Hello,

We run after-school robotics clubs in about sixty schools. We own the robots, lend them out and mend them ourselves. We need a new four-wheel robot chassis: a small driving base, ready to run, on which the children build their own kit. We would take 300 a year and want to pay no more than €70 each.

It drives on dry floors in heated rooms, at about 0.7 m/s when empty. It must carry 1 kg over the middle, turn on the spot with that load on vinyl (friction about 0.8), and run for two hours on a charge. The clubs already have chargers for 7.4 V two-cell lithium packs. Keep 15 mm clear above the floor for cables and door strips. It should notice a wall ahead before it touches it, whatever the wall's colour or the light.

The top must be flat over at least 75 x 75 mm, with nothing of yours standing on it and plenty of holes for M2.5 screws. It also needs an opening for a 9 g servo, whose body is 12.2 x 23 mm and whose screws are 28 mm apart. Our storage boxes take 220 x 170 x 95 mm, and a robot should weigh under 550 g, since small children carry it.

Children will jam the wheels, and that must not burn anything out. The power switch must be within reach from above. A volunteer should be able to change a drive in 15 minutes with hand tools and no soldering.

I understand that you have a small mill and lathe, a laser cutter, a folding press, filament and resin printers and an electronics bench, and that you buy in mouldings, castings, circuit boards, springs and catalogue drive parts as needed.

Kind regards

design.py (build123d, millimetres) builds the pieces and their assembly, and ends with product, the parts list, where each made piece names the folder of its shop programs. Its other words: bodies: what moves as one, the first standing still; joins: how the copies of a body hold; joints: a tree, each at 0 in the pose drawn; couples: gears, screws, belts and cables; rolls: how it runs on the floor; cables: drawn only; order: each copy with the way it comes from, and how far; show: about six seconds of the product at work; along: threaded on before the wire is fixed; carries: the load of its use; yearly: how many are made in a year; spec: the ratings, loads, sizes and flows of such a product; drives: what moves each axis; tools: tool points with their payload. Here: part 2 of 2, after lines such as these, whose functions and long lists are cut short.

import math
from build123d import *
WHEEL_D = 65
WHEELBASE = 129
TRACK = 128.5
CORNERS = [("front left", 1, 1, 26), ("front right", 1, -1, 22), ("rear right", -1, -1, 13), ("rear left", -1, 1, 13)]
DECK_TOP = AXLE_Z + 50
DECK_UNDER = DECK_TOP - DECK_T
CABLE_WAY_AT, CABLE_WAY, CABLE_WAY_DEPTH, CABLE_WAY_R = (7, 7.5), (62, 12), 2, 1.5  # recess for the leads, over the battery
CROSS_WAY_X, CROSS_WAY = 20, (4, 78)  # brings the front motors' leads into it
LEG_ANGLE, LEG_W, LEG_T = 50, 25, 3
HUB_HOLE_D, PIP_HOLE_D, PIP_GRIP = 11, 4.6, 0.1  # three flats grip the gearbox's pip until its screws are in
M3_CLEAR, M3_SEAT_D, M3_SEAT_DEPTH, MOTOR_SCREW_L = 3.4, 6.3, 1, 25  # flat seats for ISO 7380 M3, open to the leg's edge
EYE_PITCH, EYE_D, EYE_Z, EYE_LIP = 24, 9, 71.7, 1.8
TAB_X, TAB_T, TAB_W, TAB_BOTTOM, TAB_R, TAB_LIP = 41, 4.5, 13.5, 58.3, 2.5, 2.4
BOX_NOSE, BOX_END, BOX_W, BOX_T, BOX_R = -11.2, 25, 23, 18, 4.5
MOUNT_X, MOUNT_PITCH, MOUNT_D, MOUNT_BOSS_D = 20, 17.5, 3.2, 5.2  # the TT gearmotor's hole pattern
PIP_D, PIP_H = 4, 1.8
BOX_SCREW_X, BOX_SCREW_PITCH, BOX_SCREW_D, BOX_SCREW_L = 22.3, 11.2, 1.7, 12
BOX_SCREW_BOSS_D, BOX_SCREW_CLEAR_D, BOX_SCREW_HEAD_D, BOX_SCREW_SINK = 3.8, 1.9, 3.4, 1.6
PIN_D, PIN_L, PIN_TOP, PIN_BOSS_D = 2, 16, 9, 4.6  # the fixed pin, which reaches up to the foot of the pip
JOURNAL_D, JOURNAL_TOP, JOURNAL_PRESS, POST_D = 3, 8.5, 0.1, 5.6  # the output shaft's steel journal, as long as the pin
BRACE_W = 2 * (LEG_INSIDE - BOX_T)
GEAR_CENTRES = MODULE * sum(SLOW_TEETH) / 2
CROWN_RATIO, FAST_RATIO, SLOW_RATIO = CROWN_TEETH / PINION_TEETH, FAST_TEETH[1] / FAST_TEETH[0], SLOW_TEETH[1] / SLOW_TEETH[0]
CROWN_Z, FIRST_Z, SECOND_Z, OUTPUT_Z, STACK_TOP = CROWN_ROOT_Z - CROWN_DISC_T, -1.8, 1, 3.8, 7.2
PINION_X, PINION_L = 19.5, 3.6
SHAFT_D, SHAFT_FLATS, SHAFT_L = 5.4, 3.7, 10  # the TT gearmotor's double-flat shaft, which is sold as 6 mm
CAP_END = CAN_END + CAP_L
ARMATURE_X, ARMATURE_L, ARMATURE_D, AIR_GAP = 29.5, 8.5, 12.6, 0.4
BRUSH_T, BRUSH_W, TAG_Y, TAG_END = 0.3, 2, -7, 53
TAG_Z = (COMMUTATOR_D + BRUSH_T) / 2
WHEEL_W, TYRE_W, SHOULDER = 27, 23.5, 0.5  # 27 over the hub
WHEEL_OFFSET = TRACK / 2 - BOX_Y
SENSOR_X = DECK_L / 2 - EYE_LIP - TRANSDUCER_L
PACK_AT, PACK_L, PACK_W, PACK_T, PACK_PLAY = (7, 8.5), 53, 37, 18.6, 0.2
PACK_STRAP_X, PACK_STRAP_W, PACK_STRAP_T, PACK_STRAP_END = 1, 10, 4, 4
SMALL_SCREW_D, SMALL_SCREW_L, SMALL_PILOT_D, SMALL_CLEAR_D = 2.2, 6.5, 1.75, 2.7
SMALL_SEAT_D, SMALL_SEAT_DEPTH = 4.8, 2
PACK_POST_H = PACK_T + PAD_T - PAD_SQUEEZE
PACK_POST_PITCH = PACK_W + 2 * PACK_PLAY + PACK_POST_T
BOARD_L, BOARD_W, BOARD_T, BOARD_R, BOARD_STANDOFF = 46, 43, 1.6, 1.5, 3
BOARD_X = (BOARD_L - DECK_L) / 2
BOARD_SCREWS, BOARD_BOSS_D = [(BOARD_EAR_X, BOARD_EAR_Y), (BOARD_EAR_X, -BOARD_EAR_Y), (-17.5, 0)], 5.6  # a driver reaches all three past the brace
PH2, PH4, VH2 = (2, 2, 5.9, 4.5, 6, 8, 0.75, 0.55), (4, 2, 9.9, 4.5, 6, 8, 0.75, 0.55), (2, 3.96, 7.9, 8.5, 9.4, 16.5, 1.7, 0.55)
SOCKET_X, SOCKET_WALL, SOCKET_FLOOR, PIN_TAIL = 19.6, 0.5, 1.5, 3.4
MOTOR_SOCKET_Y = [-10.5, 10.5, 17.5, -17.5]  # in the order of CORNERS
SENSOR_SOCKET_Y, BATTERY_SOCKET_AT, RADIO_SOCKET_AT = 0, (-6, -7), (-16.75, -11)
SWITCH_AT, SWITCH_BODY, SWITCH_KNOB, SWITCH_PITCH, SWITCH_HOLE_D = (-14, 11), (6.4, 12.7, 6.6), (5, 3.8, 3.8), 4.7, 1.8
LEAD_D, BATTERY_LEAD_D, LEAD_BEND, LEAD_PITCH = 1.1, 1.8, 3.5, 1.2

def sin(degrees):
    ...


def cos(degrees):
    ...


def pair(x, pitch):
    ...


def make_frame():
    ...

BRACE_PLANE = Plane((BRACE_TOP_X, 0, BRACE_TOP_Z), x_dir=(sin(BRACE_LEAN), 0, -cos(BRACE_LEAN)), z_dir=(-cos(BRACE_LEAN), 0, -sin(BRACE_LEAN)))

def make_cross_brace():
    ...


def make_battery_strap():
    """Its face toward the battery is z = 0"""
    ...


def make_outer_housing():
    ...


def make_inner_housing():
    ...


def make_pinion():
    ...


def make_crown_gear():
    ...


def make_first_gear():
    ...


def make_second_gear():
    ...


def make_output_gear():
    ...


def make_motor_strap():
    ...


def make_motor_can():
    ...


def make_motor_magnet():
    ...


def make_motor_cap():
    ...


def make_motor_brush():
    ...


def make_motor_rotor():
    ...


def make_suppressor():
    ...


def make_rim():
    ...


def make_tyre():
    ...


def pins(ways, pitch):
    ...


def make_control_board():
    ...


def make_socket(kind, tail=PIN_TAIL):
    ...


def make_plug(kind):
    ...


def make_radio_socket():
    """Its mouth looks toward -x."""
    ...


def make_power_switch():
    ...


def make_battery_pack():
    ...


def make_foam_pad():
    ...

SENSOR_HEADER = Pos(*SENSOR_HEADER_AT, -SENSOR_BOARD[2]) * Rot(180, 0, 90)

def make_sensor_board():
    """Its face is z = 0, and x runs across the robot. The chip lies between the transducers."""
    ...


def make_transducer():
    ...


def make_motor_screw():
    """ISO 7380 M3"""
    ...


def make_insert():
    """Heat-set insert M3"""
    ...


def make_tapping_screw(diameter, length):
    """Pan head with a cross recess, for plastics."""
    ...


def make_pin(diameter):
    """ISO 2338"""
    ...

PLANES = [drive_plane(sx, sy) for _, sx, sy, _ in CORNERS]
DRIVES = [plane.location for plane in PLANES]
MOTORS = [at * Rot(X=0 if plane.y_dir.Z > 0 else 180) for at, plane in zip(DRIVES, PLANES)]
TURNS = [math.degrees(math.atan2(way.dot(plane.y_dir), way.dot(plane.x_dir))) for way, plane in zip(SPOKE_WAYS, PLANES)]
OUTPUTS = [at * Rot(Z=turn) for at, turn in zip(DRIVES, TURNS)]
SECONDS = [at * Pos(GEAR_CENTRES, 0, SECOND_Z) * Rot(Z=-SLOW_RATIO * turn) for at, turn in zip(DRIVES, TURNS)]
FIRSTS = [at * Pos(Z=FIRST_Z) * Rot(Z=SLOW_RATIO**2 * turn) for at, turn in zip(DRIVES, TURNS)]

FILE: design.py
CROWNS = [at * Pos(GEAR_CENTRES, 0, CROWN_Z) * Rot(Z=-SLOW_RATIO**2 * FAST_RATIO * turn) for at, turn in zip(DRIVES, TURNS)]
ROTORS = [at * Rot(X=-SLOW_RATIO**2 * FAST_RATIO * CROWN_RATIO * turn) for at, turn in zip(DRIVES, TURNS)]
PINION_SEAT = Plane((PINION_X, 0, 0), x_dir=(0, 0, 1), z_dir=(1, 0, 0)).location
BRACES = [Rot(Z=angle) * BRACE_PLANE.location for angle in (0, 180)]
SENSOR = Plane((SENSOR_X, 0, EYE_Z), x_dir=(0, 1, 0), z_dir=(1, 0, 0)).location
SENSOR_PLUG = SENSOR * SENSOR_HEADER
BOARD = Pos(BOARD_X, 0, DECK_UNDER - BOARD_STANDOFF) * Rot(X=180)
BOARD_FACE = BOARD * Pos(Z=BOARD_T)
PACK = Pos(*PACK_AT, DECK_UNDER - PACK_T / 2)
PACK_STRAP = Pos(PACK_STRAP_X, PACK_AT[1], DECK_UNDER - PACK_POST_H) * Rot(X=180)


if __name__ == "__main__":
    frame, brace, rim, tyre = make_frame(), make_cross_brace(), make_rim(), make_tyre()
    outer, inner, strap = make_outer_housing(), make_inner_housing(), make_motor_strap()
    pinion, crown, first, second, output = make_pinion(), make_crown_gear(), make_first_gear(), make_second_gear(), make_output_gear()
    can, magnet, cap, brush, rotor = make_motor_can(), make_motor_magnet(), make_motor_cap(), make_motor_brush(), make_motor_rotor()
    suppressor, pin, journal, motor_screw, insert = make_suppressor(), make_pin(PIN_D), make_pin(JOURNAL_D), make_motor_screw(), make_insert()
    box_screw, small_screw = make_tapping_screw(BOX_SCREW_D, BOX_SCREW_L), make_tapping_screw(SMALL_SCREW_D, SMALL_SCREW_L)
    motor_socket, motor_plug, sensor_plug, transducer = make_socket(PH2), make_plug(PH2), make_plug(PH4), make_transducer()
    mounts = pair(MOUNT_X, MOUNT_PITCH)
    assembly = Compound(children=[
        Location() * frame,  # Frame-1
        *[at * brace for at in BRACES],  # Cross brace
        *[at * Pos(Z=WHEEL_OFFSET) * rim for at in OUTPUTS],  # Rim
        *[at * Pos(Z=WHEEL_OFFSET) * tyre for at in OUTPUTS],  # Tyre
        *[at * outer for at in DRIVES],  # Outer housing
        *[at * Rot(X=180) * inner for at in DRIVES],  # Inner housing
        *[at * Pos(Z=OUTPUT_Z) * output for at in OUTPUTS],  # Output gear
        *[at * second for at in SECONDS],  # Second gear
        *[at * first for at in FIRSTS],  # First gear
        *[at * crown for at in CROWNS],  # Crown gear
        *[at * PINION_SEAT * pinion for at in ROTORS],  # Pinion
        *[at * Pos(GEAR_CENTRES, 0, PIN_TOP - PIN_L) * pin for at in DRIVES],  # Gear pin
        *[at * Pos(Z=JOURNAL_TOP - PIN_L) * journal for at in DRIVES],  # Journal pin
        *[at * Pos(x, y, BOX_T / 2 - BOX_SCREW_SINK) * box_screw for at in DRIVES for x, y in pair(BOX_SCREW_X, BOX_SCREW_PITCH)],  # Housing screw
        *[at * can for at in MOTORS],  # Motor can
        *[at * Rot(X=angle) * magnet for at in MOTORS for angle in (0, 180)],  # Motor magnet
        *[at * cap for at in MOTORS],  # Motor cap
        *[at * Pos(Z=z) * brush for at in MOTORS for z in (TAG_Z, -TAG_Z)],  # Motor brush
        *[at * rotor for at in ROTORS],  # Motor rotor
        *[at * Pos(CAP_END + 1.5, TAG_Y, 0) * suppressor for at in MOTORS],  # Suppression capacitor
        *[at * strap for at in DRIVES],  # Motor strap
        *[at * Pos(x, y, BOX_T / 2 + LEG_T - M3_SEAT_DEPTH) * motor_screw for at in DRIVES for x, y in mounts],  # Motor screw
        *[at * Pos(x, y, -BOX_T / 2) * insert for at in DRIVES for x, y in mounts],  # Brace insert
        SENSOR * make_sensor_board(),  # Sensor board-1
        *[SENSOR * Pos(X=x) * transducer for x in pins(2, EYE_PITCH)],  # Ultrasonic transducer
        SENSOR_PLUG * sensor_plug,  # Header plug-1
        BOARD * make_control_board(),  # Control board-1
        BOARD_FACE * Pos(*SWITCH_AT) * make_power_switch(),  # Power switch-1
        *[BOARD_FACE * Pos(SOCKET_X, y) * motor_socket for y in MOTOR_SOCKET_Y],  # Motor socket
        *[BOARD_FACE * Pos(SOCKET_X, y) * motor_plug for y in MOTOR_SOCKET_Y],  # Motor plug
        BOARD_FACE * Pos(SOCKET_X, SENSOR_SOCKET_Y) * make_socket(PH4),  # Sensor socket-1
        BOARD_FACE * Pos(SOCKET_X, SENSOR_SOCKET_Y) * sensor_plug,  # Sensor plug-1
        BOARD_FACE * Pos(*BATTERY_SOCKET_AT) * make_socket(VH2),  # Battery socket-1
        BOARD_FACE * Pos(*BATTERY_SOCKET_AT) * make_plug(VH2),  # Battery plug-1
        BOARD_FACE * Pos(*RADIO_SOCKET_AT) * make_radio_socket(),  # Radio socket-1
        PACK * make_battery_pack(),  # Battery pack-1
        PACK_STRAP * make_battery_strap(),  # Battery strap-1
        PACK_STRAP * make_foam_pad(),  # Foam pad-1
        *[BOARD_FACE * Pos(x, y) * small_screw for x, y in BOARD_SCREWS],  # Deck screw
        *[PACK_STRAP * Pos(x, y, PACK_STRAP_T - SMALL_SEAT_DEPTH) * small_screw for x, y in pair(0, PACK_POST_PITCH)],  # Deck screw
    ])

# ---------------------------------------------------------------- Wiring

WAY_Z = DECK_UNDER + CABLE_WAY_DEPTH / 2
PACK_REAR, PACK_FRONT = PACK_AT[0] - PACK_L / 2, PACK_AT[0] + PACK_L / 2
PLUG_X, PLUG_Z = BOARD_X + SOCKET_X, DECK_UNDER - BOARD_STANDOFF - BOARD_T - PH2[5]
DROP_X = PLUG_X + 2 * LEAD_BEND  # the gap between battery and board
# Lanes of the cable way, from the right: two for the front right motor, four for the sensor, two for the front left motor.
LANES = [CABLE_WAY_AT[1] + y for y in pins(8, LEAD_PITCH)]
BACK, DOWNWARD, UPWARD = (-1, 0, 0), (0, 0, -1), (0, 0, 1)


def point(place, x=0, y=0, z=0):
    return tuple((place * Pos(x, y, z)).position)


def lead(colour, *stations, d=LEAD_D):
    return {"d": d, "finish": f"{colour} plastic", "through": [["frame", list(at), list(way)] for at, way in stations]}


def to_board(lane, y):
    """Out of the cable way, down behind the battery, and in a loop up into the plug's pin at y."""
    aside = y - lane
    return [((DROP_X + LEAD_BEND, lane, WAY_Z), BACK), ((DROP_X, lane, WAY_Z - LEAD_BEND), DOWNWARD),
            ((DROP_X, lane + aside / 2, PLUG_Z), (0, aside / 10, -1)), ((DROP_X - LEAD_BEND, lane + 0.9 * aside, PLUG_Z - LEAD_BEND), (-1, aside / 20, 0)),
            ((PLUG_X, y, PLUG_Z), UPWARD)]


def motor_leads(k):
    _, sx, sy, _ = CORNERS[k]
    inward = (0, -sy, 0)
    # Red joins the motor's plus tag to pin 1 of its plug, so that both wheels of a side turn the same way.
    tags = [(point(MOTORS[k], TAG_END, TAG_Y, z), colour) for z, colour in ((TAG_Z, "red"), (-TAG_Z, "black"))]
    for outer, (tag, colour) in enumerate(sorted(tags, key=lambda wire: abs(wire[0][1]))):
        pin = sy * (abs(MOTOR_SOCKET_Y[k]) + sx * pins(*PH2[:2])[outer])
        if sx > 0:
            x, lane = CROSS_WAY_X - pins(2, LEAD_PITCH)[outer], LANES[-2 + outer] if sy > 0 else LANES[1 - outer]
            way = [(tag, tuple(PLANES[k].x_dir)), ((x, sy * (CROSS_WAY[1] / 2 - 2 * LEAD_BEND), WAY_Z), inward),
                   ((x, lane + sy * LEAD_BEND, WAY_Z), inward), ((x - LEAD_BEND, lane, WAY_Z), BACK), *to_board(lane, pin)]
        else:
            x = DROP_X + outer * LEAD_PITCH
            way = [(tag, (1, -sy, 0)), ((x, sy * BRACE_W / 2, PLUG_Z + 1), (0, -sy, -0.7)),
                   (((x + PLUG_X) / 2, pin + sy * LEAD_BEND, PLUG_Z - LEAD_BEND), (-1, -sy, 0)), ((PLUG_X, pin, PLUG_Z), UPWARD)]
        yield lead(colour, *way)


def sensor_leads():
    starts = sorted((point(SENSOR_PLUG, 0, y, PH4[5]) for y in pins(*PH4[:2])), key=lambda at: at[1])
    for start, lane, pin, colour in zip(starts, LANES[2:6], pins(*PH4[:2]), ("yellow", "green", "red", "black")):
        past_tab = lane + 2 * LEAD_PITCH
        yield lead(colour, (start, BACK), ((TAB_X, past_tab, DECK_UNDER - LEAD_BEND), (-1, -0.1, 0.8)), ((PACK_FRONT, past_tab, WAY_Z), BACK),
                   ((CROSS_WAY_X + LEAD_BEND, lane, WAY_Z), BACK), *to_board(lane, pin - SENSOR_SOCKET_Y))


def battery_leads():
    bend = 3 * BATTERY_LEAD_D
    for pin, colour in zip(pins(*VH2[:2]), ("red", "black")):
        x, y, z = point(BOARD_FACE, BATTERY_SOCKET_AT[0], BATTERY_SOCKET_AT[1] + pin, VH2[5])
        yield lead(colour, ((PACK_REAR, y, DECK_UNDER - PACK_T + 2), (-1, 0, -0.5)), ((x + bend, y, z - bend), BACK), ((x, y, z), UPWARD), d=BATTERY_LEAD_D)


# ---------------------------------------------------------------- Finishes, and the bought gearmotor

BLACK, YELLOW, WHITE = "#38383a plastic", "#eeea28 plastic", "#f2f0e8 plastic"
# The parts of one gearmotor of 31 g: material, finish, grams, copies.
GEARMOTOR_PARTS = {
    "Outer housing": ("ABS", YELLOW, 3.4, 1), "Inner housing": ("ABS", YELLOW, 3.6, 1), "Housing screw": ("cold-heading steel C10C", "zinc steel", 0.25, 2),
    "Output gear": ("acetal (POM)", WHITE, 1.2, 1), "Second gear": ("acetal (POM)", WHITE, 0.8, 1), "First gear": ("acetal (POM)", WHITE, 0.9, 1),
    "Crown gear": ("acetal (POM)", WHITE, 0.6, 1), "Pinion": ("acetal (POM)", WHITE, 0.1, 1),
    "Gear pin": ("steel C45", "steel", 0.4, 1), "Journal pin": ("steel C45", "steel", 0.9, 1), "Motor strap": ("PET", "clear", 0.2, 1),
    "Motor can": ("steel DC01", "zinc steel", 5.5, 1), "Motor magnet": ("ferrite", "dark grey paint", 2.2, 2), "Motor cap": ("PA6", "black plastic", 1.1, 1),
    "Motor brush": ("phosphor bronze", "brass", 0.1, 2), "Motor rotor": ("electrical steel M400-50A", "copper", 7, 1),
}

# ---------------------------------------------------------------- Order of assembly


def copies(name, k, each=2):
    """The copies of a piece that belong to corner k."""
    return [f"{name}-{each * k + i + 1}" for i in range(each)]


def put(names, way=None, travel=20):
    return {"put": names} if way is None else {"put": names, "from": list(way), "travel": travel}


def gearmotor(k):
    """The copies that make up the bought gearmotor of corner k."""
    return [name for piece, (_, _, _, each) in GEARMOTOR_PARTS.items() for name in copies(piece, k, each)]


def axle_steps(b):
    """Two gearmotors are pressed onto their pips, the brace springs in between them, and four screws follow at once."""
    corners, steps = (2 * b, 2 * b + 1), []
    for k in corners:
        out, along = PLANES[k].z_dir, PLANES[k].x_dir
        path = [out * -(PIP_H + 0.5), Vector(0, 0, (SHAFT_D - HUB_HOLE_D) / 2 + 0.1), out * (PIP_H - SHAFT_L), along * -80]
        steps += [{"group": f"gearmotor {k + 1}", "steps": [put(gearmotor(k)), put([f"Suppression capacitor-{k + 1}"], along)]},
                  {"put": [f"@gearmotor {k + 1}"], "path": [list(move) for move in path]}]
    return [*steps,
            {"group": f"brace {b + 1}", "steps": [put([f"Cross brace-{b + 1}"]), *[put(copies("Brace insert", k), PLANES[k].z_dir, 15) for k in corners]]},
            put([f"@brace {b + 1}"], (-CORNERS[2 * b][1] * sin(LEG_ANGLE), 0, -cos(LEG_ANGLE)), 50),
            *[put(copies("Motor screw", k), PLANES[k].z_dir, 30) for k in corners]]


PLUGS = [*[f"Motor plug-{k + 1}" for k in range(4)], "Sensor plug-1", "Battery plug-1"]
SOCKET_COPIES = [name.replace("plug", "socket") for name in PLUGS]
SOLDERED = [*SOCKET_COPIES, "Radio socket-1", "Power switch-1"]
ORDER = [
    put(["Frame-1"]),
    {"group": "sensor", "steps": [put(["Sensor board-1", *copies("Ultrasonic transducer", 0)]), put(["Header plug-1"], BACK)]},
    {"put": ["@sensor"], "path": [[-6, 0, 0], [0, 0, -30]]},
    *axle_steps(0), *axle_steps(1),
    {"group": "board", "steps": [put(["Control board-1"]), put(SOLDERED, DOWNWARD)]},
    {"put": ["@board"], "path": [[0, 0, -2.2], [-60, 0, 0]]},  # from the tail, between deck and brace
    put(copies("Deck screw", 0, 3), DOWNWARD),
    put(PLUGS[:-1], DOWNWARD),
    put(["Battery pack-1"], DOWNWARD, 70),  # over the leads, which are laid in their recess first
    {"group": "strap", "steps": [put(["Battery strap-1"]), put(["Foam pad-1"], UPWARD)]},
    put(["@strap"], DOWNWARD, 60),
    put(["Deck screw-4", "Deck screw-5"], DOWNWARD),
    *[put([f"Rim-{k + 1}", f"Tyre-{k + 1}"], plane.z_dir) for k, plane in enumerate(PLANES)],
    put(PLUGS[-1:], DOWNWARD),
]


# ---------------------------------------------------------------- The four drives


def drive_bodies(k):
    name, n = CORNERS[k][0], k + 1
    return {f"{name} wheel": [f"Rim-{n}", f"Tyre-{n}", f"Output gear-{n}", f"Journal pin-{n}"], f"{name} second gear": [f"Second gear-{n}"],
            f"{name} first gear": [f"First gear-{n}"], f"{name} crown gear": [f"Crown gear-{n}"], f"{name} rotor": [f"Motor rotor-{n}", f"Pinion-{n}"]}


def drive_joints(k):
    """Every hinge turns without end; the wheels roll forward about +y."""
    places = [OUTPUTS[k] * Pos(Z=WHEEL_OFFSET), SECONDS[k], FIRSTS[k], CROWNS[k], ROTORS[k] * Pos(X=ARMATURE_X)]
    axes = [[0, 1, 0]] * 4 + [list(PLANES[k].x_dir)]
    return [{"name": body, "type": "hinge", "on": "frame", "moves": body, "at": list(point(at)), "axis": axis} for body, at, axis in zip(drive_bodies(k), places, axes)]


def drive_couples(k):
    joints, gears = list(drive_bodies(k)), [f"{gear}-{k + 1}" for gear in ("Output gear", "Second gear", "First gear", "Crown gear", "Pinion")]
    ratios = [-SLOW_RATIO, -SLOW_RATIO, -FAST_RATIO, CROWN_RATIO * CORNERS[k][2]]
    return [{"follows": joints[i + 1], "drive": joints[i], "ratio": ratio, "between": [gears[i + 1], gears[i]]} for i, ratio in enumerate(ratios)]


def drive_joins(k):
    n = k + 1
    return [[f"Tyre-{n}", f"Rim-{n}", "press"], [f"Rim-{n}", f"Output gear-{n}", "press"], [f"Journal pin-{n}", f"Output gear-{n}", "press"],
            [f"Pinion-{n}", f"Motor rotor-{n}", "press"], [f"Outer housing-{n}", "Frame-1", "press"],
            *[[insert, f"Cross brace-{k // 2 + 1}", "press"] for insert in copies("Brace insert", k)],
            *[[f"Suppression capacitor-{n}", brush, "solder"] for brush in copies("Motor brush", k)]]


WHEELS = [f"{name} wheel" for name, *_ in CORNERS]
GEARMOTOR = "TT gearmotor, 48:1 gearbox with size 130 brushed DC motor, 3-12 V, 0.17 A at 4.5 V, 208 rpm at 5 V"
WHEEL = "TT wheel 65 x 27 with rubber tyre"
SONAR = "ultrasonic distance sensor module 3 to 5.5 V 40 kHz, 10 mm transducers, JST PH socket"

product = {
    "name": "Four-wheel robot chassis",
    "yearly": 300,
    "pieces": {
        "Frame": {"folder": "frame", "material": "PLA", "finish": BLACK},
        "Cross brace": {"folder": "cross_brace", "material": "PLA", "finish": BLACK},
        "Battery strap": {"folder": "battery_strap", "material": "PLA", "finish": BLACK},
        "Control board": {"folder": "control_board", "material": "FR4", "finish": "green plastic"},
        "Rim": {"bought": WHEEL, "material": "ABS", "finish": YELLOW, "grams": 11},
        "Tyre": {"bought": WHEEL, "material": "rubber NR", "finish": "black rubber", "grams": 21},
        **{piece: {"bought": GEARMOTOR, "material": material, "finish": finish, "grams": grams} for piece, (material, finish, grams, _) in GEARMOTOR_PARTS.items()},
        "Deck screw": {"bought": "TAPPING 2.2x6.5"},
        # Tightened to 0.15 N m, which is 250 N and 15 MPa on the leg.
        # Ordered with a polyamide locking patch at the tip, since liquid thread lock cracks ABS; the patch isn't drawn
        "Motor screw": {"bought": "ISO7380 M3x25", "finish": "blackened steel"},
        "Brace insert": {"bought": "INSERT M3x4"},
        "Suppression capacitor": {"bought": "ceramic capacitor 100 nF 50 V, axial", "finish": "#c88a3c plastic", "grams": 0.1},
        "Sensor board": {"bought": SONAR, "material": "FR4", "finish": "#1d2a24 plastic", "grams": 2},
        "Ultrasonic transducer": {"bought": SONAR, "material": "aluminium 1050-H14", "finish": "aluminium", "grams": 1},
        "Header plug": {"bought": "JST PH plug PHR-4, 2 A", "material": "PA6", "finish": WHITE, "grams": 0.3},
        "Power switch": {"bought": "right-angle slide switch C&K 1101M2S3AQE2, 6 A at 28 V DC", "finish": "black plastic", "grams": 2},
        "Motor socket": {"bought": "JST PH socket B2B-PH-K, 2 A", "material": "PA6", "finish": WHITE, "grams": 0.15},
        "Motor plug": {"bought": "JST PH plug PHR-2, 2 A", "material": "PA6", "finish": WHITE, "grams": 0.15},
        "Sensor socket": {"bought": "JST PH socket B4B-PH-K, 2 A", "material": "PA6", "finish": WHITE, "grams": 0.3},
        "Sensor plug": {"bought": "JST PH plug PHR-4, 2 A", "material": "PA6", "finish": WHITE, "grams": 0.3},
        "Radio socket": {"bought": "JST PH side-entry socket S5B-PH-K, 2 A", "material": "PA6", "finish": WHITE, "grams": 0.4},
        "Battery socket": {"bought": "JST VH socket B2P-VH, 10 A", "material": "PA6", "finish": WHITE, "grams": 0.7},
        "Battery plug": {"bought": "JST VH plug VHR-2N, 10 A", "material": "PA6", "finish": WHITE, "grams": 0.9},
        "Battery pack": {"bought": "lithium-ion battery pack 2S 18500, 7.4 V 2 Ah, 5 A, with protection board and thermistor", "finish": "black plastic", "grams": 74},
        "Foam pad": {"bought": "self-adhesive foam pad 30 x 10 x 2", "material": "foam", "finish": "black rubber", "grams": 0.1},
    },
    "bodies": {"frame": ["Frame-1"], **{body: names for k in range(4) for body, names in drive_bodies(k).items()}},
    "joins": [
        *[join for k in range(4) for join in drive_joins(k)],
        *[[name, "Frame-1", "glue"] for name in copies("Ultrasonic transducer", 0)],
        ["Header plug-1", "Sensor board-1", "press"],
        *[[name, "Control board-1", "solder"] for name in SOLDERED],
        *[[plug, socket, "press"] for plug, socket in zip(PLUGS, SOCKET_COPIES)],
        ["Foam pad-1", "Battery strap-1", "glue"],
    ],
    "joints": [joint for k in range(4) for joint in drive_joints(k)],
    "couples": [couple for k in range(4) for couple in drive_couples(k)],
    # At the wheel: 0.078 N m an ampere, and 208 rpm unloaded at the 5 V that the controller's pulses give.
    "drives": [{"joint": wheel, "by": [f"Motor can-{k + 1}", f"Motor rotor-{k + 1}"], "rated": 0.039, "peak": 0.094, "speed": 208 * 6, "brake": False}
               for k, wheel in enumerate(WHEELS)],
    "rolls": {"along": [1, 0, 0], "wheels": [[wheel, f"Tyre-{k + 1}"] for k, wheel in enumerate(WHEELS)]},
    # With all four motors at a standstill each still gives 0.087 N m at 7.4 V, and 0.080 at 6.8 V with the battery nearly empty.
    "tools": [{"on": "Frame-1", "at": [0, 0, DECK_TOP], "payload_kg": 1}],
    "carries": [{"on": ["Frame-1"], "newtons": 10}],
    # Supply rails:
    #   VM   battery pack, 7.4 V (8.4 to 6), 0.2 ohm up to the bridges; 0.7 A running and 5 A with all four motors at their limit.
    #        Leads of 0.75 mm2, plug J1 (10 A), fuse F1 (7 A), power switch SW1 (6 A), reverse guard Q1 (13 A).
    #        The power switch is the stop: it cuts drives and logic. The pack is charged in place, by its plug, from a 2S charger.
    #   +3V3 regulator U4 from VM, 50 mA: controller U3, sensor, radio socket J7. It needs 3.6 V; VM stays over 5.2 V at any load.
    # Loads:
    #   front left motor   bridge U1 B, fuse F12, plug J2      rear left motor    bridge U1 A, fuse F11, plug J5
    #   front right motor  bridge U2 A, fuse F21, plug J3      rear right motor   bridge U2 B, fuse F22, plug J4
    #   each 5 ohm and 0.17 A running, on two leads of 0.2 mm2; a bridge bears 1.5 A and a plug 2 A.
    #   Each bridge chops at 1.25 A on its 0.16 ohm sense resistor; each resettable fuse holds 0.5 A and cuts a stalled motor off in seconds.
    #   ultrasonic sensor  trigger and echo pins of U3, plug J6, four leads, 15 mA
    # There are no brakes, encoders or fans. J7, at the tail, takes the user's serial radio, and the firmware by its UPDI pin.
    # A servo in the deck's window is the user's, and runs from the user's own board.
    "cables": [*[cable for k in range(4) for cable in motor_leads(k)], *sensor_leads(), *battery_leads()],
    "order": ORDER,
    "show": [
        {"move": {"roll": 250}, "seconds": 2},
        {"move": {"roll": -150}, "seconds": 2.5},
        {"move": {"roll": 0}, "seconds": 1.5},
    ],
    "spec": {"size": [WHEELBASE + WHEEL_D, TRACK + TYRE_W, DECK_TOP], "grams": 490, "volts": 7.4, "watts": 4, "run_hours": 2,
             "loads": [{"joint": wheel, "newton_metres": 0.094} for wheel in WHEELS]},
}
